Subject: Hand side of a 2 kW fibre laser welder

We build laser cabinets for job shops that weld thin sheet. Our customers want to fill gaps, so we need the hand side: a welding gun, a cold wire feeder, and the gun's controls. Laser, chiller and gas stay in our cabinet. Please plan for 400 sets a year over at least five years.

The feeder stands on a shelf beside the cabinet. It may take up 300 mm in width, 650 mm in length and 520 mm in height, rear plugs apart, and weigh 25 kg without wire. It must stand being lifted with a full spool inside. It runs on 230 V, and the mains side must open only with a tool. Settings are made in work gloves.

It takes D300 spools to EN ISO 544 (300 across, 103 wide, bore 50.5, driving hole 44.5 from the centre), up to 20 kg. Steel wire is 0.8 to 1.6 mm, fed at 20 to 500 cm/min, with 100 N of push into the conduit.

The gun takes our 2 kW, 1080 nm fibre with its QBH plug, cooling water at 1.8 l/min and 3 bar, and argon at 20 l/min, both through 6 x 4 hoses. It should weigh no more than 1.5 kg without its lines. The spot must sweep sideways by up to 4 mm, 150 times a second, with the width set while working. Welders drag the nozzle along the joint and lean on it with up to 30 N. There must be no beam unless the nozzle touches the work. Shops are dusty, so operators must be able to change the protective window without tools, leaving the lens in place.

We aim at a works cost of 2,000 euros a set. We assemble and test in house. Suppliers cover casting, forging, machining, sheet work, plastics and rubber, extrusion, printing, springs, coating and electronics.

# The design

**Loads first**

I turn the email into a few load cases. The feeder, gun and controls come to an estimated 19.4 kg. With 20 kg of wire a single handle carries 39.4 kg × 9.81 = 387 N, so I use 400 N. The spool puts 200 N on a shaft that can only be held at one end, because the spool has to come off the other. The wire needs 100 N of push, and the nozzle takes 30 N sideways at its tip.

**Fitting a 300 mm spool into the box**

The spool decides the case. I could stack it above the feed unit. That unit reaches about 205 mm above the shelf, so 205 + 300 + 55 for a handle makes 560 mm, over the 520 allowed. The spool therefore goes behind the feed unit, with its axis across the case.

The electrical gear needs a bay 96 mm deep. Behind the spool, it would stretch the 585 mm overall length to about 681, past the 650 limit. Beside the spool, it fits. A steel partition separates wire from mains and also carries the spool shaft and the handle. The case is 240 wide, 560 long and 400 high.

A moulded case would need very large tools for about 2,000 sets, and the cost aim rules that out. I choose laser-cut, folded steel: 1.5 mm for the welded chassis, 1 mm for top, cover and door. This asks for plain bends and open corners.

The spool shaft is 20 mm at its root and 16 mm further out. At the start of the thinner part the outer bearing's 143 N acts on a 59.5 mm lever, 8.5 N·m, which gives 21 MPa. A 5 mm plate spreads the moment over the partition. The hub is braked by a spring: 87 N × 0.2 friction × 31 mm = 0.54 N·m. At 500 cm/min a 20 kg spool holds at most ½ × 20 × 0.083² = 0.07 J, so it runs on by less than 8°.

**Pushing the wire without crushing it**

Drive rolls are 30 mm across with 60° grooves, which double the friction. At a coefficient of 0.15 each driven roll pushes with 0.3 of its pinch. One roll would need 333 N of pinch for 100 N of push; two need 167 N each. I take two, to mark the wire less.

Each pressure arm has a 16 N/mm spring. At the middle setting it is compressed by 6 mm, and the arm multiplies its 96 N by 49/19 to about 246 N. Two rolls then push 148 N. The knobs range from about 61 to 409 N before the wire lifts the arm.

A stepper suits the 25:1 speed range and can count out a short retract. Without a gearbox, its 0.72 N·m gives 0.72 × 1.5 / 0.0147 m = 73 N at the wire, which is too little. With a bought 5:1 planetary gearbox it is 367 N, so the rolls slip before the motor is overloaded, at about 290 N even with the knobs fully in and 1.6 mm wire. At 500 cm/min the motor turns at 406 rpm.

The rolls are 42CrMo4, hardened and ground, with a second groove that is used by turning them over. The gears are hobbed from C45. One milled aluminium plate holds bearings, arms and guides, so that rolls and guides are lined up in one piece.

**A gun that is short enough to hold**

Collimator, focusing lens and plug in one line would make a rod 450 mm long. I fold the beam with a mirror, which leaves 198 mm to the nozzle's tip and 252 mm down the grip to the plug's end. The same mirror can make the sweep. A cam would have to turn at 9,000 rpm for 150 sweeps a second, and its width could not easily be changed during a weld. A galvanometer does both: with the 150 mm lens, 5 mm of sweep needs only 5/150/(4 sin 35°), or 0.83° each way.

The body is 6061 aluminium, for its mass and because it conducts heat to the water. Die casting would need a tool, and the optical seats, threads and water bores would still have to be machined. At 400 a year I mill it from a block. A black beam stop in the barrel puts stray light into this cooled body.

Lens and window sit in separate drawers. The window's flange is the lid of both, and one captive thumb screw jacks it out. The lens stays in its own pocket under a gasket.

**Touching the work as a switch**

The beam needs proof of contact. A sprung probe beside the nozzle would clog with spatter, so the nozzle itself is the contact: it and a clip on the work close a loop. A 4 mm laminate insulator and ceramic shoulder washers part the nose from the body. The live nose stands 2 to 2.5 mm inside the insulator's edge, so that a gun laid on its side doesn't rest on it.

This has a consequence in the feeder. The wire touches the nozzle, and the rolls touch the wire. If the feed unit were earthed, it could bridge the loop. It therefore stands on a 2 mm laminate pad with nylon bushes, and its gearbox passes the partition with 3 mm of air, closed by a silicone collar.

**Bought parts and assembly**

Motor, supplies, driver, galvanometer, optics, bearings, latch, hinges and connectors are bought. Handle, spool hub and nut are moulded in glass-filled nylon, since five years' numbers can carry three small tools.

Clinch nuts go into the loose sheets, then the chassis is welded and coated. Keypad and electrical bay follow. The feed unit is built on its plate and bolted in line with the outlet; then come top, handle, spool holder, cover and door. The gun is built in clean air, and its pilot spot is centred before the side cover closes it.

**Check against the email**

- Size: met, 267 × 585 × 455 mm over latch, screws, conduit nut and handle, against 300 × 650 × 520.
- Feeder mass: 19.4 kg estimated of 25 allowed, gun included; to be weighed.
- Handle with a full spool: 33 MPa in its bar at 400 N; the whole path down to the partition is to be tested.
- Mains behind a tool: met, by the screwed cover, a screwed shield behind the keypad and the motor collar. Both supplies take 230 V.
- Gloves: five keys are 20 × 20 mm, but plus and minus are only 13 high and 7.5 apart; to be tested.
- Spools: the fit is met, with a 50 mm hub and its pin at 44.5 mm, and the hub's end clears the shut door by 5 mm. The partition's sag under 20 kg is to be tested.
- Wire sizes: all pass on paper, but the gun's guide tube leaves 1.6 mm wire only 0.1 mm a side over 56 mm; its drag there is to be tested.
- Feed speed and push: 406 rpm and 148 N on paper; to be tested.
- 2 kW beam, QBH plug, water and argon: to be tested. The water pipes have a 3.6 mm bore to fit inside the hoses, so water runs there at 2.9 m/s. Their pressure drop and the hoses' must be worked out against the 3 bar.
- Gun mass: 1.3 kg estimated of 1.5 allowed, with guide and clip; to be weighed.
- Sweep: the optics allow 5 mm; the rate is to be tested with the mirror's control loop. So is setting the width during a weld, in gloves, on the cabinet's touch screen.
- Leaning with 30 N: to be tested, as only a hand-tightened collet holds the focus tube against a push along the beam. Sideways, the tube sees 30 × 74 mm / 36.6 mm³ = 61 MPa, the nozzle's thread relief 40 MPa. Copper annealed by the weld's heat can yield at that, so the nozzle needs an alloy that stays hard, such as CuCr1Zr.
- No beam without contact: missed, and to be tested once changed. A short between the two cores of the loop would look like contact and leave the trigger's separate loop as the only condition. A 1 kΩ resistor at the nose contact therefore lets the controller tell a short from a touch: it takes only 0.8 to 1.2 kΩ for a touch. But wire that touches the work also closes the loop while the nozzle is lifted. A link of laminate insulates its metal guide from the nose that carries it, yet the wire itself still lies against the nozzle, in the groove of its lip. Ceramic must part them there, and its shape has to be worked out: the lip is 0.7 mm thick, and 1.6 mm wire passes less than 0.6 mm from its edge. The ceramic's life beside the weld is to be tested; if it cracks, the wire touches the nozzle again, so the feed unit stays off earth all the same.
- Window without tools, lens in place: met, by the captive thumb screw and separate drawers. But while the window is out, the lens's front face is open to the shop's dust through the beam's bore. That isn't solved yet: the gun needs a shutter there.
- Cost: not costed; it must be, against the 2,000 euros, before release. Folded sheet, catalogue drive and supplies, and few moulds serve it.

One more trade-off: the open door can't simply stop the drive, because wire is threaded with it open and the rolls jogging. But at 500 cm/min the rolls would draw fingers in at 83 mm/s. A magnet in the door's front flange therefore faces a sensor on the keypad's board, 5 mm away through a 12 mm hole in the shield. Without the magnet the board ignores the trigger, and turns the rolls only while the feed or retract key is held, at 60 cm/min, which is 10 mm/s. Once the wire is past the rolls, the door is shut and the rest runs through at full speed. The jog can still pinch a finger, so the rolls need a guard where they meet, which isn't in the model yet. The sensor's switching between two steel sheets is to be tested.

I haven't yet put the ceramic between wire and nozzle, or the rolls' guard, into the model that follows. Both guard people, so I hold back its release until they are in.

design.py (build123d, millimetres) builds the pieces and their assembly, and ends with product, the parts list, where each made piece names the folder of its shop programs. Its other words: bodies: what moves as one, the first standing still; joins: how the copies of a body hold; joints: a tree, each at 0 in the pose drawn; stops: copies that meet at the end of a range; couples: gears, screws, belts and cables; followers: pushed along until they touch; springs: their two ends; cables: drawn only; order: each copy with the way it comes from, and how far; show: about six seconds of the product at work; carries: the load of its use; yearly: how many are made in a year; spec: the ratings, loads, sizes and flows of such a product; drives: what moves each axis; tools: tool points with their payload; harnesses: wires and cables with their ends, holds and runs, cut to length. Part 1 of 6:

FILE: design.py
"""Handheld fibre laser welder: cold wire feeder, gun with wire guide, and the gun's control gear."""

from math import acos, atan2, cos, degrees, dist, pi, radians, sin, sqrt, tan

from build123d import *


CUT = Mode.SUBTRACT
UP, DOWN, LEFT, RIGHT, FRONT, BACK = (0, 0, 1), (0, 0, -1), (-1, 0, 0), (1, 0, 0), (0, -1, 0), (0, 1, 0)
CLEAR = {2.5: 2.9, 3: 3.4, 4: 4.5, 5: 5.5, 6: 6.6}  # clearance holes
CLINCH = {3: (4.2, 6.3, 1.5), 4: (5.4, 7.9, 2.0), 5: (6.4, 8.7, 2.0)}  # hole, body across, body high
WASHER_T, NUT4_H = 0.5, 3.2  # ISO 7089 M3, ISO 4032 M4
SLOT_PLAY = 0.3  # gap between flanges at a corner
POINT = tan(radians(20))  # of a drill, for each mm of its radius

# ---------------------------------------------------------------- case
CASE_W, CASE_L, CASE_H = 240, 560, 400
FOOT_H, FOOT_D, FOOT_SEAT = 20, 30, 6
T, SKIN = 1.5, 1.0  # black chassis, red covers
KNEE_Z, SLOPE = 240, 32  # the front leans back above the knee
RETURN = 22  # flanges of the chassis
HALF = CASE_W / 2
FLOOR_Z, DECK_Z = FOOT_H + T, CASE_H - SKIN
SLOPE_L = (DECK_Z - KNEE_Z) / cos(radians(SLOPE))
BROW_Y = SLOPE_L * sin(radians(SLOPE))
RAIL_Y = (125, CASE_L - RETURN)
RIGHT_RAIL_H = 32
SILL_Z = 60
DOOR_DEEP, DOOR_Z, DOOR_GAP = 18, (62, 396), 1.5
JAMB_X = DOOR_DEEP - HALF
DOOR_OPEN, DOOR_MOST = 111, 194
POST_Y = 205
WALL_X = 22  # wire-bay face of the partition
BAY_X = WALL_X + T
TOP_LIP = 12
TOP_SCREWS = [(x, y) for x in (-89, 105) for y in (155, 331, 507)]
COVER_SCREWS = [(12, 150), *[(y, 32) for y in (60, 285, 510)], (549, 210), *[(y, 377) for y in (175, 350, 525)]]
VENT_AT, VENT, VENT_PITCH, VENT_COUNT = [(210, 235), (430, 235)], (50, 4), (58, 12), (2, 9)
FEET = [(x, y) for x in (-90, 90) for y in (45, 515)]
HANDLE_Y, HANDLE_L, HANDLE_W, HANDLE_H, HANDLE_BOLTS, HANDLE_WALL = 331, 180, 28, 55, 158, 3
HANDLE_FOOT, HANDLE_DRAFT = (22, 16), 2.4  # foot: long, high
HANDLE_WEB, HANDLE_RIB, HANDLE_BOSS, HANDLE_INSERT = 2.2, 1.4, 11, (6, 7, 14)  # insert: thread, across, long
HANGER_T, HANGER_SCREWS = 2, [(HANDLE_Y + s * 47, 355) for s in (-1, 1)]  # an angle under the handle
HANDLE_LEAN, HANDLE_BAR, HANDLE_POCKET = 12, 17, 18  # lean of the ends, depth of the bar, length of the end pockets
HINGE_Z, HINGE_H, HINGE_LEAF, HINGE_T, HINGE_KNUCKLE = (120, 340), 50, 16, 2, 8
HINGE_AT = (JAMB_X, CASE_L + HINGE_KNUCKLE / 2)
HINGE_HOLES = [(10, z) for z in (-16, 16)]
LATCH_AT, LATCH_HOLE, LATCH_GRIP, CAM_T = (183, 260), (22.5, 20.2), DOOR_DEEP + T, 3  # hole: across, and between its flats
LATCH_SQUARE, CAM_LEAD = 8, (4, 1.2)
ROCKER_AT, ROCKER_CUT = (85, 191), (22, 30)
INLET_AT, INLET_CUT = (90, 95), (28, 32)  # IEC 60320 C14 with fuse drawer
SOCKETS_AT = [(90, 165), (90, 215), (90, 265)]  # gun, laser source, the cabinet's touch screen; 16 mm round sockets
CABLE_CLAMP_AT, CABLE_CLAMP = (-10, 130), (6.6, 10, 10, 1.2)  # P-clip of the gun's cable: bore, wide, from its screw, thick
ROCKER_TABS = {"L": (-5.5, -10), "N": (5.5, -10), "L1": (-5.5, 0), "N1": (5.5, 0)}
INLET_TABS, SOCKET_PINS = {"L": (-7, 3), "N": (7, 3), "PE": (0, 7)}, [(8, 12), (9.5, 16), (6, 4)]  # pins: circle, count
GROMMET_HOLE = 18
EARTH_WASHER = (4.3, 8, 0.5)  # DIN 6798 A; its teeth bite through the coat, and earth top and cover

# ---------------------------------------------------------------- keypad, measured up the slope from the knee
PANEL = Plane((0, 0, KNEE_Z), RIGHT, (0, -cos(radians(SLOPE)), sin(radians(SLOPE))))
PAD_S, PAD_SIZE, PAD_T = 92, (213, 143), 0.5
PAD_SCREWS = [(x, PAD_S + s) for x in (-110, 110) for s in (-75, 75)]
PAD_POSTS = [(-62, 92), (44, 92), (18.5, 26)]
KEY, STEP_KEY, KEY_TRAVEL = (20, 20), (20, 13), 0.55
KEY_CORNER, KEY_PROUD, KEY_PLAY = 3, 1.1, 0.3
KEY_SKIRT, KEY_WEB, KEY_PLUNGER = 2.5, 0.5, (5, 0.75)
KEYS = [(-40, 60.5), (18.5, 77), *[(38 + 39 * k, 45.5) for k in (-1, 0, 1)]]
STEP_KEYS = [(64.5, 129), (64.5, 108.5)]
DISPLAY_AT, DISPLAY = (-1, 118.5), (38, 18)
LAMPS = [*[(-89, 123.5 - 11 * k) for k in range(2)], *[(-89, 77 - 11 * k) for k in range(4)]]
BOARD_T, BOARD_DEEP, BOARD_SIZE, BOARD_ROOM = 1.6, 8, (230, 160), 36
SHIELD_DEEP, SHIELD_EDGE, SHIELD_SCREWS_AT = 19, 55, (46, (275, 345))  # behind the front: the shield, its flange's edge, its screws with their heights
DOOR_SENSE_AT, DOOR_SENSOR, DOOR_MAGNET, SENSE_HOLE = (-110, 92), (8, 8.6), (10, 3), 12  # sensor: wide, high; magnet: across, thick; the shield's hole between them

# ---------------------------------------------------------------- feed unit: x along the wire, y up, z toward the door
WIRE_X, WIRE_Z = -52, 122
FEED_Y = 98
FEED = Plane((WIRE_X, FEED_Y, WIRE_Z), FRONT, LEFT)
WIRE_D, GUIDE_BORE = 1.2, 2.2
ROLL_D, ROLL_Z, ROLL_U, ROLL_GROOVES = 30, (-3, 9), 28, (0, 6)
GROOVE_DEEP, GROOVE_TIP, GROOVE_ANGLE, ROLL_HOLES = (1.35, 0.75), 0.4, 60, (19, 6, 3.5)  # for 1.2 to 1.6 and 0.8 to 1.0 wire; holes: circle, count, size
WIRE_SUNK = 0.3  # the guides' axis under the rolls' rim: every size of wire runs within 0.2 of it
ROLL_V = WIRE_SUNK - ROLL_D / 2
MODULE, GEAR_TEETH, PINION_TEETH, BACKLASH = 1, 42, 28, 0.16
PINION_V = ROLL_V - sqrt((MODULE * (GEAR_TEETH + PINION_TEETH) / 2) ** 2 - ROLL_U**2)
GEAR_Z, PINION_Z, PINION_HUB_Z = (-33, -25), (-34.5, -24.5), -17
PINION_KEYWAY, ROLL_KEYWAY = (5, 9.3), (3, 6.4)  # DIN 6885: width, reach from the axis
ROLL_KEYS_Z, ROLL_KEY_L, KEY_SEAT = (ROLL_Z[0] + 1.5, GEAR_Z[0] + 0.9), 8, 1.8
PINION_KEY_Z, PINION_KEY_L, PINION_KEY_SEAT = 7, 18, 3  # along the motor's shaft
GEAR_HUB_D, PINION_HUB_D, PINION_SCREW_Z = 15, 24, PINION_HUB_Z - 3.5
PLATE_FACE, PLATE_BACK, PLATE_DECK, PLATE_U = -10, -40, 6, 68
PLATE_SCREWS = [(s * u, v) for s in (1, -1) for u, v in ((59, -21), (36, -54))]
PLATE_PINS, DOWEL_PRESS = [(s * 56, 4) for s in (1, -1)], 0.02
BLOCK_U, BLOCK_FACE, LOCK_U, FORK_W = 49, 9, 60, 5
B6900, B6000 = (10, 22, 6, 13.8), (10, 26, 8, 15.1)  # bore, outside, width, inner ring
SPACER_L, BOSS_D, BOSS_Z, CHAMBER_R = 3.5, 28, (-24, -4), 24
BEARING_Z = (-11, -11 - SPACER_L - B6900[2])
GEAR_HUB_Z = BEARING_Z[1] - SPACER_L
CIRCLIP = (23, 1.1)  # DIN 472 for a bore of 22: the groove's diameter and width
BRACKET_T, BRACKET_HALF, BRACKET_FOOT, DOWEL_SLOT = 4, PLATE_U - 2, 38, (6, 4.04)  # slot: long, and as wide as the other dowel's hole
BRACKET_PAD_T, BRACKET_BUSH = 2, (5.2, 7, 3, 12, 1.5)  # they keep the wire, which touches the nozzle, off earth; else it would bridge the safety loop
BUSH_HOLE = BRACKET_BUSH[1] + 0.5
BRACKET_SCREWS = [(u, z) for u in (-45, 45) for z in (-24, -6)]
MOTOR_FACE = PLATE_BACK - BRACKET_T
MOTOR_SPIGOT, MOTOR_PCD, MOTOR_SHAFT, MOTOR_RATIO, MOTOR_WINDOW = 40, 52, (14, 35), 5, 66  # planetary 60 output face
MOTOR_COLLAR = (59.6, 80, 2)  # bore, outside, thick
IDLER_V = ROLL_V + (ROLL_D + B6000[1]) / 2
ARM_PIVOT, ARM_HALF, ARM_OPEN = (9, 12), 9, 63
PIVOT_SPRING, PIVOT_WASHER = (6.4, 12, 0.5), (3.2, 9, 0.8)  # the spring washer's friction keeps a lifted arm up
PIVOT_END, PIVOT_PRESS = ARM_HALF + PIVOT_SPRING[2], 0.03
CLEVIS, AXLE_D, AXLE_HEAD, E_CLIP = (29.2, 9.2), B6000[0] + 0.01, (12, 1.5), (8, 16, 1)  # DIN 6799: groove, outside, thickness
IDLER_SHIM = (10.1, 14, 0.5)  # on each side of the pressure bearing's inner ring
ARM_STOP = (0, 30)
SWING_AT, SWING_LEAN, SWING_OUT = (60, 13), 18, 91
EYE_R, EYE_T, EYE_BORE, FORK_ROOT, FORK_FLOOR = 4, FORK_W - 0.04, 4.02, -3.7, -4.3
RAMP_FROM, RAMP_EDGE, RAMP_ANGLE = -10, 4, 35  # on the tongue: its start along the swing pin, where the flat seat ends toward the door, its fall
TONGUE, CUP_H, CUP_D, SPRING_FIT, SPRING_FREE, KNOB_TRAVEL, KNOB_BACK = 19, 22, 16, 26, 32, 4, 4.5
CUP_DROP, CUP_LIFT = 0.3, 2.5  # swung out, and riding over the tongue with 1.6 wire
TENSION_SPRING = (1.8, 11.6, 7)  # wire, outside, active coils
SPRING_SEAT, EYE_NECK = TONGUE + 3, TONGUE - CUP_DROP
KNOB_SEAT = SPRING_SEAT + SPRING_FIT
KNOB_RIM, FLUTES = KNOB_SEAT - 14, (27.6, 10, 6)  # flutes: circle, count, size
CUP_TICKS = [KNOB_RIM - KNOB_TRAVEL + 2 * k for k in range(5)]
KNOB_INSERT = KNOB_SEAT + 13
BOLT_END = KNOB_INSERT + KNOB_BACK
CENTRE_SCREWS, CENTRE_HALF, CENTRE_TOP, CENTRE_MOUTH = [(0, -8), (0, -15)], 17, 3, 2.6
GUIDE_SEATS, SEAT_PLAY, GUIDE_NOSE, INLET_D, INLET_END = (8, 6), 0.04, 38, 8, 102  # seats: of outlet and inlet
OUTLET_END, OUTLET_THREAD, INLET_BORE, LINER_BORE = 94, 10, (3.5, 62), (4.5, 58.4)  # bores: size, and where they end
CONDUIT_NUT_HEX = (FEED_Y + 4, FEED_Y + 16)  # outside the case
FEED_RPM = 6000 / (pi * ROLL_D) * GEAR_TEETH / PINION_TEETH  # pinion at 600 cm/min

# ---------------------------------------------------------------- spool holder: z from the partition toward the door
HUB_Y, HUB_Z = 385, 220
HUB = Plane((WALL_X, HUB_Y, HUB_Z), FRONT, LEFT)
SHAFT_D, JOURNAL_D, JOURNAL_L, SHAFT_PLATE = 20, 16, 10, ((80, 230), 5)
SHAFT_STUDS = [(x, y) for x in (-28, 28) for y in (-103, 103)]
BRAKE_D, BRAKE_T, THRUST_D, THRUST_T, WELD_ROOM = 70, 2, 34, 2, 5
THRUST_NOTCH = (12, 2)  # from what radius, and how wide
HUB_D, HUB_RIM, HUB_FLANGE, HUB_SEAT, HUB_END, HUB_THREAD = 50, 52, 14, 92, 136, 36  # for EN ISO 544 spools: bore 50.5, pin at 44.5
HUB_PIN, HUB_PIN_R, HUB_PITCH, HUB_WALL, HUB_PLAY = (9, 12), 44.5, 2, 3.5, 0.4
HUB_DECK, HUB_WAIST, HUB_LANDS = (52, 54.5), 46.6, (28, 98)  # the deck joins tube and sleeve; between the lands the tube is waisted
HUB_SKIN, HUB_RIB, HUB_RIBS, HUB_DRAFT = 2.8, 1.1, 4, 1  # skin and rib as thick as at their ends
BRAKE_SPRING, BRAKE_SPRING_FIT, BRAKE_SPRING_FREE = (2.5, 19, 3), 20, 23  # wire, outside, active coils
BRAKE_SPRING_END, BRAKE_WASHER_T = HUB_SEAT + THRUST_T + BRAKE_SPRING_FIT, 2
SPOOL_D, SPOOL_W, SPOOL_CORE, COIL_D = 300, 103, 212, 236
SPOOL_NUT_D, SPOOL_NUT_H, SPOOL_NUT_WALL, SPOOL_NUT_FLOOR, SCALLOPS = 86, 16, 3, 2.4, (100, 6, 26)  # scallops: circle, count, size
SPOOL_RATIO = PINION_TEETH / GEAR_TEETH * ROLL_D / COIL_D  # turns that the wire pulls off for a turn of the pinion

# ---------------------------------------------------------------- electric bay: x rearward, y up, z out of the partition
BAY = Plane((BAY_X, 0, 0), BACK, RIGHT)
SUPPLY, SUPPLY_DEEP, SUPPLIES_AT = (97, 159), (30, 38), [(110, 147), (209, 147)]  # main, mirror
SUPPLY_SCREWS, SUPPLY_BOARD_Z = [(32, 40), (32, 118)], (5, 6.6)
SUPPLY_LID, SUPPLY_MESH = 17, [(7, 6.6, 12, 20, 34), (5.6, 4.4, 15, 24, 41)]  # meshes: pitch, hole, columns, rows, first row
TRANSFORMERS = [((51, 87), (70, 116)), ((35, 68), (62, 84))]
SUPPLY_CAPS = [(20, 130, 18), (42, 130, 18), (18, 100, 18), (20, 45, 14), *[(x, y, 10) for x in (62, 76) for y in (36, 50)]]
TRIMMER_AT, TRIMMER, SUPPLY_LAMP_AT, SUPPLY_LAMP = (88, 5), (7, 7, 5), (80.5, 4), (3, 5)
BOX, BOX_AT, BOX_EARS = (180, 100, 35), (340, 174), (22, 12.5)
BOX_SCREWS = [(x, y) for x in (-16, -6.5, BOX[0] + 6.5) for y in (24, 76)]
BOX_POSTS = [(129, 29), (129, 72)]
BOX_BOARD, BOX_BOARD_Z = (172, 94), 6
FAN_AT, FAN, FAN_PITCH, FAN_HUB = (44, 54), (50, 10), 40, 24
GUARD_WIRE, GUARD_RINGS = 1.4, (6, 12, 18, 24)
BOX_VENTS, BOX_VENT = [(y, 20) for y in range(20, 90, 10)], (18, 4)  # in the rear flange
PORT_H, PORT_BACK = 12.5, (BOX[1] - BOX_BOARD[1]) / 2  # sockets on the board's edge: their height, and how far it lies behind the wall
GUN_PLUG_AT, GUN_PLUG_SCREWS, D_FLANGE, D_SHELL = (96, 88), 33.3, 39.2, (24.6, 7.9, 3.5)  # D-sub, IEC 60807 shell A: wide, high, its mouth
HOOD, HOOD_NECK, HOOD_EARS = (42, 15, 48), 16, 12
ROUND_BODY, LINE_BODY = (PORT_H, 14), (8, 10)  # of the sockets: wide, long
ROUND_PLUG, ROUND_NOSE, ROUND_MOUTH = (12.5, 50), (9, -8), 2  # push-pull plugs: across, and where they end
LINE_PORTS, LINE_NOSE = [(11, 1), (56, 1), (11, 0)], (5, 4)  # M5 sockets for start, bus and power: x, and 1 at the top
FLAG, FLAG_SKEW, FLAG_BORE, FLAGS_Z = (34, 12), 10, 2.8, (315, 130)  # labels on the start and power leads
MARKER_L, FORK_L = 22, 11  # white sleeves behind the terminals
MAINS_LEAN, MAINS_TIE = (5, 4, 3), (17, 5.6, 2.5)  # the main supply's leads lean off the motor; their tie: span, gap, wide
SUPPLY_PLUGS_X, TERMINALS = (133, 154), [(48.5, 5), (68.5, 4), (92.5, 7), (116.5, 4)]  # terminals: middle, poles
FAN_TERMINAL_X, FAN_LEAD_WAY = 21, [(11, 32, 38), (12, 4, 38), (15, -22, 34), (20, -36, 22), (21, -30, 12)]
BOX_BOARD_POSTS = [(x, y) for x in (9, BOX[0] - 9) for y in (20, BOX[1] - 20)]
DUCT, DUCT_WALL, DUCT_PITCH, DUCT_SLOT = (25, 40), 1.2, 10, 6
LONG_DUCT, REAR_DUCT, FRONT_DUCT = 390, 320, 130  # their front ends stop short of keypad and motor
DUCTS = [(LONG_DUCT, (336, 380.5), 0), (LONG_DUCT, (336, 79.5), 0), (REAR_DUCT, (545.5, 230), 90), (FRONT_DUCT, (74.5, 200), 90)]
DRIVER, DRIVER_AT, DRIVER_HOLES = (96, 33, 56), (42, 96), 87
EARTH_AT, TAG_T = (480, 46), 0.8
SUPPLY_TERMINALS = [(14 + 9.5 * k, 5.5, 14) for k in range(7)]  # L, N, earth, and the outputs
TIE_AT, TIE_HOLE = Vector(SUPPLIES_AT[0]) + SUPPLY_TERMINALS[1] + (MAINS_LEAN[1], -FORK_L - MARKER_L, 1), 4.8
TERMINAL_BLOCK, TERMINAL_BLOCK_Z = ((8.5, 76.5), (0, 13)), (12, 20)  # z: of the cover's beads, and the top
DRIVER_PLUG_AT, DRIVER_PITCH, DRIVER_PLUG_H, DRIVER_FOOT = (8, 17), 5.08, 9, 3  # signals above, power below

# ---------------------------------------------------------------- gun: x along the beam from the mirror, y to its top, z up from its middle
GUN_FLOOR, GUN_SIDE, SIDE_COVER_T = -19, 16.5, 3
GASKET_T, GASKET_FIT = 0.5, 0.4  # free and squeezed
COVER_TOP = GUN_SIDE + GASKET_FIT + SIDE_COVER_T
GUN = Location((467, 174, -GUN_FLOOR), (0, 0, 158.5))
RAKE = 20  # the grip stands 110 degrees from the beam
GRIP = Plane((0, 0, 0), (cos(radians(RAKE)), -sin(radians(RAKE)), 0), (-sin(radians(RAKE)), -cos(radians(RAKE)), 0))  # x to the trigger, z down the grip
MIRROR_LEAN = (90 - RAKE) / 2
GALVO = Plane((0, 0, 0), UP, (-cos(radians(MIRROR_LEAN)), -sin(radians(MIRROR_LEAN)), 0))
GALVO_D, GALVO_Z, GALVO_CLAMP_Z, MIRROR, MIRROR_END = 13, (21, 42), 33, (30, 14, 2), 16.5
GALVO_SHAFT, MIRROR_HOLDER_Z, MIRROR_JAW = (3, 17.3), (13, 20.5), 0.8  # the shaft's size and end; the holder stays 6.8 off the beam's axis
# The galvanometer's clamp, along its axis and across it toward the grip
CLAMP_Z, CLAMP_WALL, CLAMP_LUG, CLAMP_SLIT, CLAMP_SHELF = (28.5, 37.5), 1.8, (-6.5, -13.5), 1, 6
CLAMP_TOP = GALVO_D / 2 + CLAMP_WALL
CLAMP_OUTLINE = [(CLAMP_Z[0], CLAMP_TOP, 0.5), (CLAMP_Z[1], CLAMP_TOP, 0.5), (CLAMP_Z[1], -12, 1), (16.5, -27, 3), (11, -19, 3), (21, -8, 3), (CLAMP_Z[0], -8, 3.2)]
CLAMP_ROOM = [(27.6, 8.7), (40, 8.7), (40, -10.7), (16.4, -27.6), (10.4, -19.2), (13, -9)]
CLAMP_SCREWS, CLAMP_PINCH, CLAMP_PIVOT, CLAMP_PIN = [(17.5, -18.5), (23.5, -11.5)], (33, -9.7), (26, -16.3), (3, 10, 4)  # pin: size, long, proud
AIM_SCREWS, AIM_WAY, CRADLE_HALF, CRADLE_END = [(34, -14.5), (20, -24.5)], (5, -7), 7, 44
BRIDGE_SCREWS, BRIDGE_HEEL = [(-31.5, 35.5), (-7, 31)], (-12, 35.5)  # of the cover's bridge, across and down the grip
BRIDGE_T, BRIDGE_PLAY, BRIDGE_SEAT = 6, 0.05, (8, 3.2)  # seats of its screws' heads: across, deep
APERTURE, LENS_D, LENS_T = 16, 20, 3
STOP_X, STOP_SEAT, STOP_BORE, STOP_PRESS = (82, 87.5), 17, 9, 0.04  # the beam stop in the barrel's mouth
BACK_FOCUS, FOCUS_F = 46.9, 150  # from the fibre to the flat of the f 50 collimator; of the focusing lens
SWEEP_W, SWEEP_HZ, SWEEP_TRIM = 5, 200, 1  # the controller shifts the sweep's middle by up to a degree, 3 mm at the nozzle
SWEEP = round(degrees(SWEEP_W / FOCUS_F / 4 / sin(radians(MIRROR_LEAN))), 2)  # the mirror's turn each way
BARREL_HALF, BARREL_END, NECK_START, NECK_END, NECK_FRONT = 16, 90, 20, 62, 36
MIRROR_ROOM, POCKET_CORNER = (-15, 5, -8.5), 3.2  # its end, half width and floor
HEEL, CHIN = (-10, 41), (21, 28)  # ends of the head's slanted underside, across and down the grip
SIDE_SCREWS = [(67, 2), (32, -8), (28, -26), (0, -20), (-12, 8)]
JAW, NAPE, COVER_CHIN = 39.5, -37, 25  # front and back of the head, across the grip; where the cover's straight edge starts, down the grip
CROWN = [(-34.5, BARREL_HALF - 2, 2), (-21, BARREL_HALF, 30)]  # the head's top falls off toward its back: corners, with their blends
DRAWERS_X, DRAWER_W, DRAWER_HALF, DRAWER_LIP, DRAWER_PULL, DRAWER_PLAY = (42, 52), 8, 12, 2, (9, 4), 0.05  # lens, window
DRAWER_CORNERS, DRAWER_LEAD = (3, 3.9), 0.5  # unlike corners let the lens's drawer in one way only
SEAL_CORD, SEAL_SQUEEZE, SEAL_LEAD = 1.5, 0.25, (1.1, 0.4)  # the O-ring behind each seal ring; the ring's lead-in, wide and deep
LID_X, LID_HALF, LID_T, THUMB_X = (39, 74), 15, 2, 67
LID_GASKET_END, LID_GASKET_T, LID_GASKET_FIT = 62.5, 1, 0.7  # free and squeezed
LID_SCREW_L, LID_CLIP, LID_CLIP_ROOM = 7.5, (2.3, 6, 0.6), (6.5, 1)  # DIN 6799: groove, outside, thickness
PIPES, PIPE_D, PIPE_BORE = [(23, -6), (17, -11), (23, 6)], 5, 3.6  # water in, water out, gas
PIPE_START, PIPE_ENDS = 50, (164, 184, 164)  # the return's ferrule lies beyond its neighbour's and the lock ring
BARBS, BARB_PITCH, BARB_ROOT, HOSE_END, HOSE_FERRULE = 3, 3.5, 4.5, (6.6, 14), (8, 10)  # hose and ferrule: across, long
WIRE_WAY, WIRE_SLOT, NOSE_CONTACT, WATER_PLUG, GAS_TOP = (17, 10.6), 24, (9, 15.3), (20, 16), 15
WIRE_SEAL_L, WIRE_BUNDLE = 10, 2.6
BORES, GAS_DEEP = {"pipes": 4, "gas": 2.5, "wires": 5}, 12
PLUG_HOLE = [(10, 6), (9, 15)]  # thread, core: size and depth
GROOVES, GROOVE_T, WIRE_SLOT_SIZE = (3, 2.5), 2.5, (6, 7)  # under the gasket, for gas and the nose's wire; slot: wide, deep
TRIGGER_Z = 47
TRIGGER_THREAD, TRIGGER_SEAT = (10, 0.75), (12.5, 8.5)  # the seat of the switch's bush: across, deep
TRIGGER_SCREW, TRIGGER_WAY, TRIGGER_PLUG_Z = 32, 19.5, 75  # the bush's set screw and the lead's way, across the grip; its plug
SPIGOT, GRIP_END = (24, 7.5), 131
GRIP_SCREWS, GRIP_SCREWS_Z = (60, 180, 300), (NECK_END + 4, GRIP_END - 4)
DIMPLE, DIMPLE_PILOT = (3.6, 0.2), (1.5, 0.2)  # across, and how far off its screw; the pilot: across, and deeper than the cone
GRIP_COVER_END, GRIP_COVER_FACE, GRIP_COVER_SCREWS, HOOK_SCREW = 146, 29, (97, 114), 136
GRIP_COVER_RIM, GRIP_COVER_ROUND, CHANNEL = (6, 16.2), 8, (3, 14, 26.5)  # channels: walls and floor
PLUG_ROOM = (10, 22.5, 87)  # for the trigger's plug, in the cover's rib: wide, its floor, the middle of its round end
PIPE_PLATE_T, PIPE_PLATE_SCREW = 1, (26, 0)  # the screw's head passes between the ferrules
HOOK_T, HOOK_HALF, HOOK_BEND, HOOK_TIP, HOOK_NOTCH = 3, 8, 148, 61, (14, 9)
SOCKET_END, LOCK_END, FIBRE_TIP, PLUG_D, PLUG_END = 147, 170, 125, 16, 252  # QBH
COLLIMATOR_Z = FIBRE_TIP - BACK_FOCUS - LENS_T
PLUG_SEAL, PLUG_PORT = 12, (18, 206)  # the water elbows: off the axis, and their ends
BAYONET_FLATS, BAYONET_LIP, SOCKET_PIN_Z = 13, 3, 139
LOCK_D, LOCK_TURN = 32, 90
LOCK_SCREW_Z, LOCK_DIMPLE = 157, (4.6, 0.5)  # the screws draw the plug home if its nose is within 0.4 of its length
LOCK_STOP_Z, LOCK_GROOVE = 151.5, (4, 12.3, 86)  # the stop's groove: wide, the radius of its middle, degrees between its ends' centres
CONTACT_PIN, CONTACT_PITCH, CONTACT_HOLDER, CONTACT_LINK = (2, 4, 2), 4, (9, 8.5, 15.5), 1  # pin: across, long, tail; holder: across, from and to
CONTACTS_Z = [SOCKET_PIN_Z + s * CONTACT_PITCH / 2 for s in (-1, 1)]
INSULATOR_T, NOSE_T, NOSE_PITCH = 4, 5, 21
NOSE_HALF = (14, 16.5)  # the live nose stays 2 and 2.5 inside the insulator, so that a gun that is laid down rests on that
NOSE_BUSH, NOSE_HOLE = (3.1, 4.6, 4, 7, 1), 4.8  # bore; the sleeve across and long; the flange across and thick
NOSE_SPRING = (3.2, 7, 0.6)  # DIN 6796, pressed flat
NOSE_RESISTOR = (2, 8)  # across its shrink sleeve, and long; it tells a touch from a short in the cable
NOSE_X = BARREL_END + INSULATOR_T
NOSE_SCREWS = [(y * NOSE_PITCH / 2, z * NOSE_PITCH / 2) for y in (1, -1) for z in (1, -1)]
TUBE_D, COLLET_END, TUBE_SHOULDER, TUBE_END, TIP_X, CAP_X = 10, 128, 133, 162, 198, (176, 207)
TUBE_BORES, TUBE_STEP, NOZZLE_BORES, NOZZLE_STEP = (9, 8.6), 112, (7.4, 6.8), TIP_X - 12  # 0.5 clear of an 8 mm beam at full sweep
NOZZLE_TIP, WIRE_GROOVE, WIRE_AIM = 8.2, 2, TIP_X + 2.5  # wire and beam meet on the work, when the nozzle rests on it at 55 degrees
FOCUS_TICKS, TICK = [COLLET_END + k for k in range(-4, 5)], (0.4, 0.1)  # wide, deep
ELBOW_D, ELBOW_SCREW, ELBOW_RELIEF, BRACKET_ARM = 12, 5, (9, 0.3), 10  # only the elbow's rim bears
ELBOW, GUIDE_FOOT_T, GUIDE_HALF, GUIDE_ANGLE, GUIDE_SWING = (103, -47), 4, 6, 42, (2, 119)
GUIDE = Plane((WIRE_AIM, 0, 0), (sin(radians(GUIDE_ANGLE)), -cos(radians(GUIDE_ANGLE)), 0), (-cos(radians(GUIDE_ANGLE)), -sin(radians(GUIDE_ANGLE)), 0))  # z back along the wire
GUIDE_TUBE, LINK_HEAD, HOLDER_HEX, HOLDER_END, GUIDE_NUT_END = (20, 69), (82, 105), (109, 121), 130, 137
GUIDE_FUNNEL = (2.8, 60)  # across, included angle
LINER_D, LINER_END = 4.4, GUIDE_TUBE[1] + 22.4  # the conduit's liner, bared in the holder
FERRULE_RIM, FERRULE, FERRULE_SEAT = (8.8, 2), (7.9, 12), 3  # across and long; the jacket ends on the seat

# ---------------------------------------------------------------- what lies on the floor
CLIP = Location((331, 332, 0), (0, 0, 58.5))
CLIP_PIVOT, CLIP_H, CLIP_OPEN = 27, 13, 40
CLIP_OUTLINE = [(0, 1.5, 1), (17, 1.5), (21, 3), (CLIP_PIVOT, 0), (46, 0), (92, 26, 2.5), (88, 34, 2.5), (44, 16.5, 20), (0, 10, 2.5)]  # of one half
CLIP_CHANNEL = [(19, -9), (46, -9), (87, 17), (83, 29.8), (44, 14.4), (19, 10.8)]
CLIP_WALL, CLIP_BOSS, CLIP_JAW = 2, 11, (1, 17, 4)  # jaw: from, to, deep
CLIP_SPRING_WIRE, CLIP_SPRING_TIP = 1.4, (56, 18.5)
SLEEVE_D, CONDUIT_D = 31, 7
SLEEVE_BORE, CUFF_L, TIE_CONDUIT = 19.6, 14, (17, 11)  # the cloth lies in folds round the bundle, and is gathered at each mouth
SLEEVE_START = 306  # down the grip
SLEEVE_WAY = [(685, 423, 25), (701, 450, 41), (711, 486, 68), (695, 522, 112), (653, 537, 156), (594, 531, 189), (532, 520, 199), (472, 521, 180),
              (415, 530, 133), (378, 562, 77), (376, 623, 32), (412, 708, SLEEVE_D / 2),
              (443, 785, 22), (444, 880, 45), (414, 955, 85), (360, 980, 130), (284, 975, 175), (210, 950, 205), (142, 910, 215), (88, 850, 190),
              (70, 785, 130), (70, 735, 70)]
SLEEVE_END_WAY = (0, -0.6, -0.8)
LABEL, LABEL_T = [(-138, -68, 79), (-168, -71, 67)], 0.3  # a marker on the conduit, from end to end
STRAP, STRAP_D, STRAP_TAIL = [(79.5, 131), (86, 121)], 11, (2, 16)  # its ends, across and down the grip
CONDUIT_BY_GRIP = [(29.5, 221), (43, 191), (63, 155)]
CONDUIT_WAY = [(-66, -45, 112), (-105, -61, 94), *LABEL, (-214, -69, 50), (-300, -55, 22), (-350, -5, 4), (-320, 45, 4), (-251, 29, 4), (-205, 6, 4),
               (-125, -9, 4), (-31, -12, 4), (66, 3, 4), (127, 34, 4), (180, 79, 4),
               (235, 143, 4), (283, 241, 4), (316, 359, 4), (346, 495, 4), (382, 598, 4), (452, 690, 4), (540, 733, 4), (622, 720, 4), (695, 657, 4),
               (728, 564, 4), (716, 488, 4), (682, 434, 7)]
LEAD_WAY = [(358, 438, 7), (374, 450, 5), (387, 470, 5), (390, 486, 5), (378, 494, 2), (359, 478, 2), (351, 453, 2), (361, 435, 2), (385, 435, 2),
            (408, 450, 2), (424, 470, 2), (424, 491, 2), (410, 501, 2), (396, 490, 2), (390, 468, 2), (395, 440, 5),
            (417, 409, 2), (450, 374, 2), (484, 344, 2), (535, 320, 1.6), (588, 295, 1.6), (618, 278, 2), (653, 271, 2), (688, 291, 2), (700, 330, 2),
            (697, 370, 2), (674, 399, 2), (645, 413, 2), (618, 407, 2), (602, 390, 2), (604, 371, 2), (619, 364, 3), (637, 371, 8)]


# ================================================================ features
def at(point, axis=UP, x=None):
    """A place with its z along the axis."""
    return (Plane(point, x, axis) if x else Plane(point, z_dir=axis)).location


def peg(point, along, d, length, mode=Mode.ADD):
    with BuildSketch(Plane(point, z_dir=along)) as circle:
        Circle(d / 2)
    extrude(circle.sketch, length, dir=along, mode=mode)


def drill(point, along, d, depth):
    peg(point, along, d, depth, CUT)


def block(xs, ys, zs, mode=Mode.ADD, plane=Plane.XY, corner=0):
    slab([(xs[0], ys[0]), (xs[1], ys[0]), (xs[1], ys[1]), (xs[0], ys[1])], *zs, mode, plane, corner)


def outline(points, plane=Plane.XY, corner=0):
    """The sketch of a polygon. Its corners are rounded alike, or by a point's third number."""
    with BuildSketch(plane) as sketch:
        Polygon(*[p[:2] for p in points], align=None)
        for x, y, radius in [(*p, corner)[:3] for p in points]:
            if radius:
                fillet(sketch.vertices().sort_by_distance((x, y, 0))[0], radius)
    return sketch.sketch


def slab(points, z0, z1, mode=Mode.ADD, plane=Plane.XY, corner=0):
    """An outline on the plane, extruded from z0 to z1."""
    extrude(outline(points, plane.offset(z0), corner), z1 - z0, dir=plane.z_dir, mode=mode)


def turned(profile, mode=Mode.ADD, plane=Plane.XY):
    """A profile of (radius, z), revolved about the plane's z."""
    revolve(outline(profile, Plane(plane.origin, plane.x_dir, -plane.y_dir)), Axis(plane.origin, plane.z_dir), mode=mode)


def stepped(point, along, *steps):
    """A drilled hole of (size, depth) steps, which ends in the drill's point."""
    starts, (d, deep) = [0, *[depth for size, depth in steps]], steps[-1]
    wall = [p for (size, depth), start in zip(steps, starts) for p in ((size / 2, start), (size / 2, depth))]
    turned([(0, 0), *wall, (0, deep + d / 2 * POINT)], CUT, Plane(point, z_dir=along))


def hexagon(flats, z0, z1, mode=Mode.ADD):
    slab([(flats / sqrt(3) * cos(k * pi / 3), flats / sqrt(3) * sin(k * pi / 3)) for k in range(6)], z0, z1, mode)


def flange(a, b, out, up, leg, t=T, angle=90, mitre=(0, 0)):
    """A bend of inner radius t and its straight leg. a to b: where it starts on the outer face; out: onward in the sheet; up: to the inside."""
    a, b, out, up = map(Vector, (a, b, out, up))
    along, turn = (b - a).normalized(), radians(angle)
    arc = lambda r, f: a + up * 2 * t + (out * sin(f * turn) - up * cos(f * turn)) * r
    bend = Wire([Edge.make_three_point_arc(*(arc(2 * t, f) for f in (0, 0.5, 1))), Edge.make_line(arc(2 * t, 1), arc(t, 1)),
                 Edge.make_three_point_arc(*(arc(t, f) for f in (1, 0.5, 0))), Edge.make_line(arc(t, 0), a)])
    p, way = arc(2 * t, 1), (out * cos(turn) + up * sin(turn)) * leg
    q = p + b - a
    face = Face(Wire.make_polygon([p, q, q + way - along * leg * tan(radians(mitre[1])), p + way + along * leg * tan(radians(mitre[0]))]))
    add([Solid.extrude(Face(bend), b - a), Solid.extrude(face, arc(t, 1) - p)])


def toothed(teeth, turn=0):
    """Involute spur teeth, 20 degrees, with a tooth on the angle turn."""
    pitch = MODULE * teeth / 2
    base, root, tip = pitch * cos(radians(20)), pitch - 1.25 * MODULE, pitch + MODULE
    involute = lambda r: tan(acos(min(base / r, 1))) - acos(min(base / r, 1))
    half = lambda r: (pi * MODULE - BACKLASH) / (4 * pitch) + involute(pitch) - involute(r)
    edges = []
    for k in range(teeth):
        spot = lambda r, side, n=k: Vector(r, 0, 0).rotate(Axis.Z, turn + 360 * n / teeth + side * degrees(half(r)))
        edges += [Edge.make_three_point_arc(spot(root, -1), spot(pitch, -1), spot(tip, -1)),
                  Edge.make_three_point_arc(spot(tip, -1), spot(tip, 0), spot(tip, 1)),
                  Edge.make_three_point_arc(spot(tip, 1), spot(pitch, 1), spot(root, 1)),
                  Edge.make_three_point_arc(spot(root, 1), spot(root, 0, k + 0.5), spot(root, -1, k + 1))]
    return Face(Wire(edges))


def keyed_bore(d, key, to, z0, z1):
    """A bore with a DIN 6885 keyway toward +x."""
    drill((0, 0, z0), UP, d, z1 - z0)
    block((0, to), (-key / 2, key / 2), (z0, z1), CUT)


def on_circle(d, count, start=45):
    return [(d / 2 * cos(radians(start + 360 * k / count)), d / 2 * sin(radians(start + 360 * k / count))) for k in range(count)]


def behind_front(depth, z):
    """The y of a point that lies so deep behind the sloped front."""
    return (z - KNEE_Z) * tan(radians(SLOPE)) + depth / cos(radians(SLOPE))


def feed_floor(u, z):
    """Where a screw of the feed bracket passes the floor."""
    return WIRE_X - z, FEED_Y - u


def duct_studs(length, centre, turn):
    return [(centre[0] + s * (length / 2 - 30) * cos(radians(turn)), centre[1] + s * (length / 2 - 30) * sin(radians(turn))) for s in (-1, 1)]


def swing_plane(side):
    """Of a swing bolt: x along its pin, z along the bolt."""
    lean = radians(SWING_LEAN)
    return Plane((side * SWING_AT[0], SWING_AT[1], 0), (cos(lean), side * sin(lean), 0), (-side * sin(lean), cos(lean), 0))


def by_swing(a, b):
    return tuple(swing_plane(1).from_local_coords((a, 0, b)))[:2]


def block_top(u):
    """The guide blocks' upper edge, square to the swing bolt."""
    return SWING_AT[1] + 6 / cos(radians(SWING_LEAN)) + (u - SWING_AT[0]) * tan(radians(SWING_LEAN))


def by_grip(w, g):
    return tuple(GRIP.from_local_coords((w, 0, g)))[:2]


def by_guide(n, s):
    return tuple(GUIDE.from_local_coords((n, 0, s)))[:2]


PORT_Z = BOX_BOARD_Z + BOARD_T + PORT_H / 2
DRIVER_SCREWS = [(DRIVER_AT[0], DRIVER_AT[1] + s * DRIVER_HOLES / 2) for s in (-1, 1)]
SHIELD_SCREWS = [(behind_front(SHIELD_SCREWS_AT[0], z), z) for z in SHIELD_SCREWS_AT[1]]
FAN_SCREWS = [(FAN_AT[0] + x, FAN_AT[1] + y) for x, y in on_circle(FAN_PITCH * sqrt(2), 4)]
SIDE_VIEW = Plane.YZ  # sketches in (y, z), extruded along x
END_VIEW = Plane((0, 0, 0), RIGHT, FRONT)  # sketches in (x, z), extruded toward the front
BEAM = Plane.YZ  # of the gun: z along the beam


# ================================================================ case
def cover_nut_holes(screws):
    for y, z in screws:
        drill((HALF, y, z), LEFT, CLINCH[4][0], T)


def make_floor():
    flat = HALF - 2 * T
    with BuildPart() as floor:
        block((-flat, flat), (T, CASE_L - T), (FOOT_H, FLOOR_Z))
        flange((flat, RETURN + SLOT_PLAY, FOOT_H), (flat, CASE_L - RETURN - SLOT_PLAY, FOOT_H), RIGHT, UP, RETURN - 2 * T)
        flange((-flat, RETURN + SLOT_PLAY, FOOT_H), (-flat, CASE_L - T, FOOT_H), LEFT, UP, SILL_Z - FOOT_H - 4 * T)  # sill
        flange((-HALF, RETURN + SLOT_PLAY, SILL_Z - 2 * T), (-HALF, CASE_L - T, SILL_Z - 2 * T), UP, RIGHT, DOOR_DEEP - 2 * T)
        for spots, d in ((FEET, CLINCH[5][0]), ([feed_floor(*p) for p in BRACKET_SCREWS], BUSH_HOLE)):
            for x, y in spots:
                drill((x, y, FOOT_H), UP, d, T)
        cover_nut_holes(COVER_SCREWS[1:4])
    return floor.part


def make_front_panel():
    flat = HALF - 2 * T
    knee, brow = 2 * T * tan(radians(SLOPE / 2)), 2 * T * tan(radians(45 - SLOPE / 2))
    slope = lambda x, s: PANEL.from_local_coords((x, s, 0))
    with BuildPart() as front:
        block((-flat, flat), (0, T), (FOOT_H, KNEE_Z - knee))
        flange((-flat, 0, KNEE_Z - knee), (flat, 0, KNEE_Z - knee), UP, BACK, SLOPE_L - knee - brow, angle=SLOPE)
        flange(slope(-flat, SLOPE_L - brow), slope(flat, SLOPE_L - brow), PANEL.y_dir, -PANEL.z_dir, RAIL_Y[0] - BROW_Y - brow, angle=90 - SLOPE)
        for s in (-1, 1):
            flange((s * flat, 0, FOOT_H), (s * flat, 0, KNEE_Z - knee - SLOT_PLAY), (s, 0, 0), BACK, RETURN - 2 * T, mitre=(0, SLOPE / 2))
            flange(slope(s * flat, knee + SLOT_PLAY), slope(s * flat, SLOPE_L - brow - SLOT_PLAY), (s, 0, 0), -PANEL.z_dir, RETURN - 2 * T,
                   mitre=(SLOPE / 2, -SLOPE))
        with BuildSketch(PANEL):
            for spots, (w, h) in ((KEYS, KEY), (STEP_KEYS, STEP_KEY)):
                with Locations(*spots):
                    RectangleRounded(w + 2 * KEY_PLAY, h + 2 * KEY_PLAY, KEY_CORNER + KEY_PLAY)
            with Locations(DISPLAY_AT):
                Rectangle(DISPLAY[0] - 4, DISPLAY[1] - 3)
            for spots, d in ((LAMPS, 3.4), (PAD_SCREWS, CLEAR[3]), (PAD_POSTS, CLINCH[3][0])):
                with Locations(*spots):
                    Circle(d / 2)
        extrude(amount=-T, mode=CUT)
        with BuildSketch(END_VIEW):
            with Locations(ROCKER_AT):
                Rectangle(*ROCKER_CUT)
            with Locations((WIRE_X, WIRE_Z)):
                Circle(GROMMET_HOLE / 2)
        extrude(amount=-T, mode=CUT)
        cover_nut_holes(COVER_SCREWS[:1])
    return front.part


def make_rear_panel():
    right, left, top = HALF - 2 * T, JAMB_X + 2 * T, DECK_Z - 2 * T
    with BuildPart() as rear:
        slab([(-HALF, FOOT_H), (right, FOOT_H), (right, top), (left, top), (left, SILL_Z), (-HALF, SILL_Z)], -CASE_L, T - CASE_L, plane=END_VIEW)
        flange((right, CASE_L, FOOT_H), (right, CASE_L, top - SLOT_PLAY), RIGHT, FRONT, RETURN - 2 * T)
        flange((left, CASE_L, DOOR_Z[0]), (left, CASE_L, top - SLOT_PLAY), LEFT, FRONT, RETURN - 2 * T)  # door jamb
        flange((left, CASE_L, top), (right, CASE_L, top), UP, FRONT, RETURN - 2 * T)
        with BuildSketch(END_VIEW.offset(-CASE_L)):
            with Locations(INLET_AT):
                Rectangle(*INLET_CUT)
            with Locations(*SOCKETS_AT):
                Circle(8.1)
            with Locations(CABLE_CLAMP_AT):
                Circle(CLINCH[4][0] / 2)
            with Locations(*[(JAMB_X + x, z + dz) for z in HINGE_Z for x, dz in HINGE_HOLES]):
                Circle(CLEAR[3] / 2)
        extrude(amount=T, mode=CUT)
        cover_nut_holes(COVER_SCREWS[4:5])
    return rear.part


def make_partition():
    """Divides the wire bay from the electric bay, and carries spool, handle and control gear."""
    low, top, rear, notch = FLOOR_Z + 2 * T, DECK_Z - 2 * T, CASE_L - 3 * T, KNEE_Z - 16
    with BuildPart() as wall:
        slab([(T, low), (rear, low), (rear, top), (behind_front(BOARD_ROOM, top), top), (behind_front(BOARD_ROOM, notch), notch), (T, notch)],
             WALL_X, BAY_X, plane=SIDE_VIEW)
        flange((WALL_X, 5, low), (WALL_X, rear - 2, low), DOWN, RIGHT, RETURN - 2 * T)
        flange((BAY_X, rear, low + 2), (BAY_X, rear, top - 2), BACK, LEFT, RETURN - 2 * T)
        flange((BAY_X, behind_front(BOARD_ROOM, top) + 2, top), (BAY_X, RAIL_Y[1] - 1, top), UP, LEFT, BAY_X - 2 * T + HANDLE_W / 2)
        with BuildSketch(BAY):
            with Locations((FEED_Y, WIRE_Z + PINION_V)):
                Circle(MOTOR_WINDOW / 2)
            for spots, d in (([(HUB_Y + y, HUB_Z + z) for y, z in SHAFT_STUDS], 5), ([EARTH_AT], 4), ([(TIE_AT.X, TIE_AT.Y)], TIE_HOLE),
                             ([(y + dy, z + dz) for y, z in SUPPLIES_AT for dy, dz in SUPPLY_SCREWS], CLEAR[3]),
                             ([*HANGER_SCREWS, *SHIELD_SCREWS], CLEAR[4]), (DRIVER_SCREWS, CLINCH[4][0]),
                             ([(BOX_AT[0] + y, BOX_AT[1] + z) for y, z in BOX_SCREWS], CLINCH[4][0]), ([p for duct in DUCTS for p in duct_studs(*duct)], 4)):
                with Locations(*spots):
                    Circle(d / 2)
        extrude(amount=-T, mode=CUT)
        for s in (-1, 1):
            drill((0, HANDLE_Y + s * HANDLE_BOLTS / 2, DECK_Z), DOWN, CLEAR[6], T)
    return wall.part


def make_board_shield():
    """Shuts the keypad's board, and the way past it to the mains, off from the wire bay."""
    left, bend, lean = T + SLOT_PLAY - HALF, WALL_X - 2 * T, radians(SLOPE)
    low = (T + SLOT_PLAY - SHIELD_DEEP * cos(lean)) / sin(lean)
    high = (DECK_Z - T - SLOT_PLAY - KNEE_Z + SHIELD_DEEP * sin(lean)) / cos(lean)
    with BuildPart() as shield:
        slab([(left, low, 4), (bend, low), (bend, high), (left, high, 2)], -SHIELD_DEEP - T, -SHIELD_DEEP, plane=PANEL)
        flange(*[PANEL.from_local_coords((bend, s, -SHIELD_DEEP)) for s in (low, high)], RIGHT, -PANEL.z_dir, SHIELD_EDGE - SHIELD_DEEP - 2 * T,
               mitre=(0, 2 - SLOPE))
        drill(PANEL.from_local_coords((*DOOR_SENSE_AT, 1 - SHIELD_DEEP)), -PANEL.z_dir, SENSE_HOLE, T + 2)
        for y, z in SHIELD_SCREWS:
            drill((WALL_X, y, z), LEFT, CLINCH[4][0], T)
    return shield.part


def make_motor_collar():
    """Closes the gap that keeps the gearbox off the earthed partition."""
    return make_ring(*MOTOR_COLLAR)


def make_hanger():
    """Backs the partition's flange under the handle."""
    (front, rear), low, bend = [HANDLE_Y + s * HANDLE_L / 2 for s in (-1, 1)], HANGER_SCREWS[0][1] - 10, DECK_Z - T - 2 * HANGER_T
    with BuildPart() as hanger:
        slab([(front, low, 5), (rear, low, 5), (rear, bend), (front, bend)], WALL_X - HANGER_T, WALL_X, plane=SIDE_VIEW)
        flange((WALL_X, front, bend), (WALL_X, rear, bend), UP, LEFT, WALL_X - 2 * HANGER_T + HANDLE_W / 2, HANGER_T)
        for (y, z), s in zip(HANGER_SCREWS, (-1, 1)):
            drill((WALL_X, y, z), LEFT, CLINCH[4][0], HANGER_T)
            drill((0, HANDLE_Y + s * HANDLE_BOLTS / 2, DECK_Z - T), DOWN, CLEAR[6], HANGER_T)
    return hanger.part


def rail(edge, side, deep):
    """An angle under the top, with its outer face at x = edge."""
    start = edge - side * 2 * T
    block((start, edge - side * (RETURN + 2)), RAIL_Y, (DECK_Z - T, DECK_Z))
    flange((start, RAIL_Y[0], DECK_Z), (start, RAIL_Y[1], DECK_Z), (side, 0, 0), DOWN, deep - 2 * T)
    for x, y in TOP_SCREWS:
        if x * side > 0:
            drill((x, y, DECK_Z), DOWN, CLINCH[4][0], T)


def make_left_rail():
    with BuildPart() as left:
        rail(JAMB_X, -1, RETURN)
    return left.part


def make_right_rail():
    with BuildPart() as right:
        rail(HALF, 1, RIGHT_RAIL_H)
        cover_nut_holes(COVER_SCREWS[5:])
    return right.part

def make_post():
    """Stands in the door's opening; the latch turns behind it."""
    bend, top = POST_Y + RETURN - 2 * T, DECK_Z - RETURN
    with BuildPart() as post:
        block((JAMB_X, JAMB_X + T), (POST_Y, bend), (FLOOR_Z, top))
        flange((JAMB_X, bend, FLOOR_Z), (JAMB_X, bend, top), BACK, RIGHT, DOOR_DEEP - 2 * T)
    return post.part


def make_top():
    with BuildPart() as top:
        slab([(-HALF, BROW_Y, 3), (HALF - SKIN, BROW_Y), (HALF - SKIN, CASE_L), (-HALF, CASE_L, 3)], DECK_Z, CASE_H)
        flange((HALF - SKIN, BROW_Y, CASE_H), (HALF - SKIN, CASE_L, CASE_H), RIGHT, DOWN, TOP_LIP - 2 * SKIN, SKIN)
        with BuildSketch(Plane.XY.offset(DECK_Z)):
            with Locations(*TOP_SCREWS):
                Circle(CLEAR[4] / 2)
            with Locations((0, HANDLE_Y)), GridLocations(0, HANDLE_BOLTS, 1, 2):
                Circle(CLEAR[6] / 2)
        extrude(amount=SKIN, mode=CUT)
    return top.part


def make_right_cover():
    top = CASE_H - TOP_LIP - SLOT_PLAY
    with BuildPart() as cover:
        with BuildSketch(SIDE_VIEW.offset(HALF)) as blank:
            Polygon((0, FOOT_H), (CASE_L, FOOT_H), (CASE_L, top), (behind_front(0, top), top), (0, KNEE_Z), align=None)
            fillet(blank.vertices(), 2)
            with Locations(*COVER_SCREWS):
                Circle(CLEAR[4] / 2, mode=CUT)
            with Locations(*VENT_AT), GridLocations(*VENT_PITCH, *VENT_COUNT):
                SlotOverall(*VENT, mode=CUT)
        extrude(amount=SKIN)
    return cover.part


def make_door():
    """A tray with five flanges, drawn shut."""
    deep = RETURN + DOOR_GAP + 2 * SKIN
    low, top, rear = DOOR_Z[0] + 2 * SKIN, DOOR_Z[1] - 2 * SKIN, CASE_L - 2 * SKIN
    corners = [(deep, low), (rear, low), (rear, top), (behind_front(deep, top), top), (deep, KNEE_Z - deep * tan(radians(SLOPE / 2)))]
    with BuildPart() as door:
        slab(corners, -HALF, SKIN - HALF, plane=SIDE_VIEW)
        for p, q in zip(corners, corners[1:] + corners[:1]):
            a, b = Vector(-HALF, *p), Vector(-HALF, *q)
            along = (b - a).normalized()
            flange(a + along * SLOT_PLAY, b - along * SLOT_PLAY, along.cross(Vector(RIGHT)), RIGHT, DOOR_DEEP - 2 * SKIN, SKIN)
        with BuildSketch(SIDE_VIEW.offset(-HALF)), Locations(LATCH_AT):
            Circle(LATCH_HOLE[0] / 2)
            Rectangle(LATCH_HOLE[1], LATCH_HOLE[1], mode=Mode.INTERSECT)
        extrude(amount=SKIN, mode=CUT)
        drill(PANEL.from_local_coords((*DOOR_SENSE_AT, 1 - RETURN - DOOR_GAP)), -PANEL.z_dir, DOOR_MAGNET[0] + 0.1, 1 + 2 * SKIN)
        for z in HINGE_Z:
            for x, dz in HINGE_HOLES:
                drill((JAMB_X - x, CASE_L, z + dz), FRONT, CLEAR[3], SKIN)
    return door.part


def make_door_magnet():
    """Lies flush in the door's sloped flange, so that it clears the front panel as the door swings."""
    with BuildPart() as magnet:
        peg((0, 0, 0), DOWN, *DOOR_MAGNET)
    return magnet.part


def make_door_sensor():
    """Plugged in once the keypad's board is in place: with it, the board wouldn't pass the partition. Its split peg snaps in behind the board."""
    wide, high = DOOR_SENSOR
    with BuildPart() as sensor:
        block((-wide / 2, wide / 2), (-wide / 2, wide / 2), (0, high))
        turned([(0, 1), (1.5, 1), (1.5, -BOARD_T), (2, -BOARD_T), (1, -BOARD_T - 2), (0, -BOARD_T - 2)])
        block((-0.4, 0.4), (-3, 3), (-BOARD_T - 3, 0), CUT)
    return sensor.part


HANDLE_TOP = HANDLE_W / 2 - HANDLE_H * tan(radians(HANDLE_DRAFT))
HANDLE_SECTION = [(-HANDLE_W / 2, 0), (HANDLE_W / 2, 0), (HANDLE_TOP, HANDLE_H, 2), (-HANDLE_TOP, HANDLE_H, 2)]


def core(sketch, deep, taper):
    """Cores a moulding from a level sketch up or down, with draft and a rounded floor."""
    with BuildPart(mode=Mode.PRIVATE) as steel:
        extrude(sketch, deep, taper=taper)
        fillet(steel.edges().group_by(Axis.Z)[-(deep > 0)], 1)
    add(steel.part, mode=CUT)


def pocket(centre, size, z0, z1, taper, corner=1.5):
    with BuildSketch(Plane.XY.offset(z0), mode=Mode.PRIVATE) as mouth, Locations(centre):
        RectangleRounded(*size, corner + abs(z1 - z0) * tan(radians(taper)))
    core(mouth.sketch, z1 - z0, taper)


def make_handle():
    """A bridge handle, cored from below and at both ends, and moulded round two inserts."""
    end, wall, (foot, sole) = HANDLE_L / 2, HANDLE_WALL, HANDLE_FOOT
    leg, top, under, inside = end - foot, end - HANDLE_LEAN, HANDLE_H - HANDLE_BAR, HANDLE_W - 2 * wall
    with BuildPart() as handle:
        slab([(-end, 0), (end, 0), (end - 0.5, sole), (top, HANDLE_H, 3), (-top, HANDLE_H, 3), (0.5 - end, sole)], -HANDLE_W, HANDLE_W, plane=SIDE_VIEW)
        slab([(-leg, 0), (leg, 0), (leg - 1.5, under, 9), (1.5 - leg, under, 9)], -HANDLE_W, HANDLE_W, CUT, SIDE_VIEW)
        slab(HANDLE_SECTION, -end, end, Mode.INTERSECT, END_VIEW)
        pocket((0, 0), (inside, 2 * leg + 1.5), 0, HANDLE_H - wall, HANDLE_DRAFT - 0.5, 1.1)
        for s in (-1, 1):
            boss = Plane((0, s * HANDLE_BOLTS / 2, 0))
            pocket((0, s * end), (inside - 2.3, 2 * HANDLE_POCKET + 4), HANDLE_H, sole, 0.6, 1.1)
            with BuildSketch(boss, mode=Mode.PRIVATE) as pockets:
                Rectangle(inside + 1, foot - 2 * HANDLE_WEB - 0.6)
                Rectangle(HANDLE_RIB, foot, mode=CUT)
                Circle(HANDLE_BOSS / 2, mode=CUT)
                fillet(pockets.vertices(), 1.4)
            core(pockets.sketch, sole - HANDLE_WEB, 0.6)
            drill(boss.origin, UP, *HANDLE_INSERT[1:])
    return handle.part
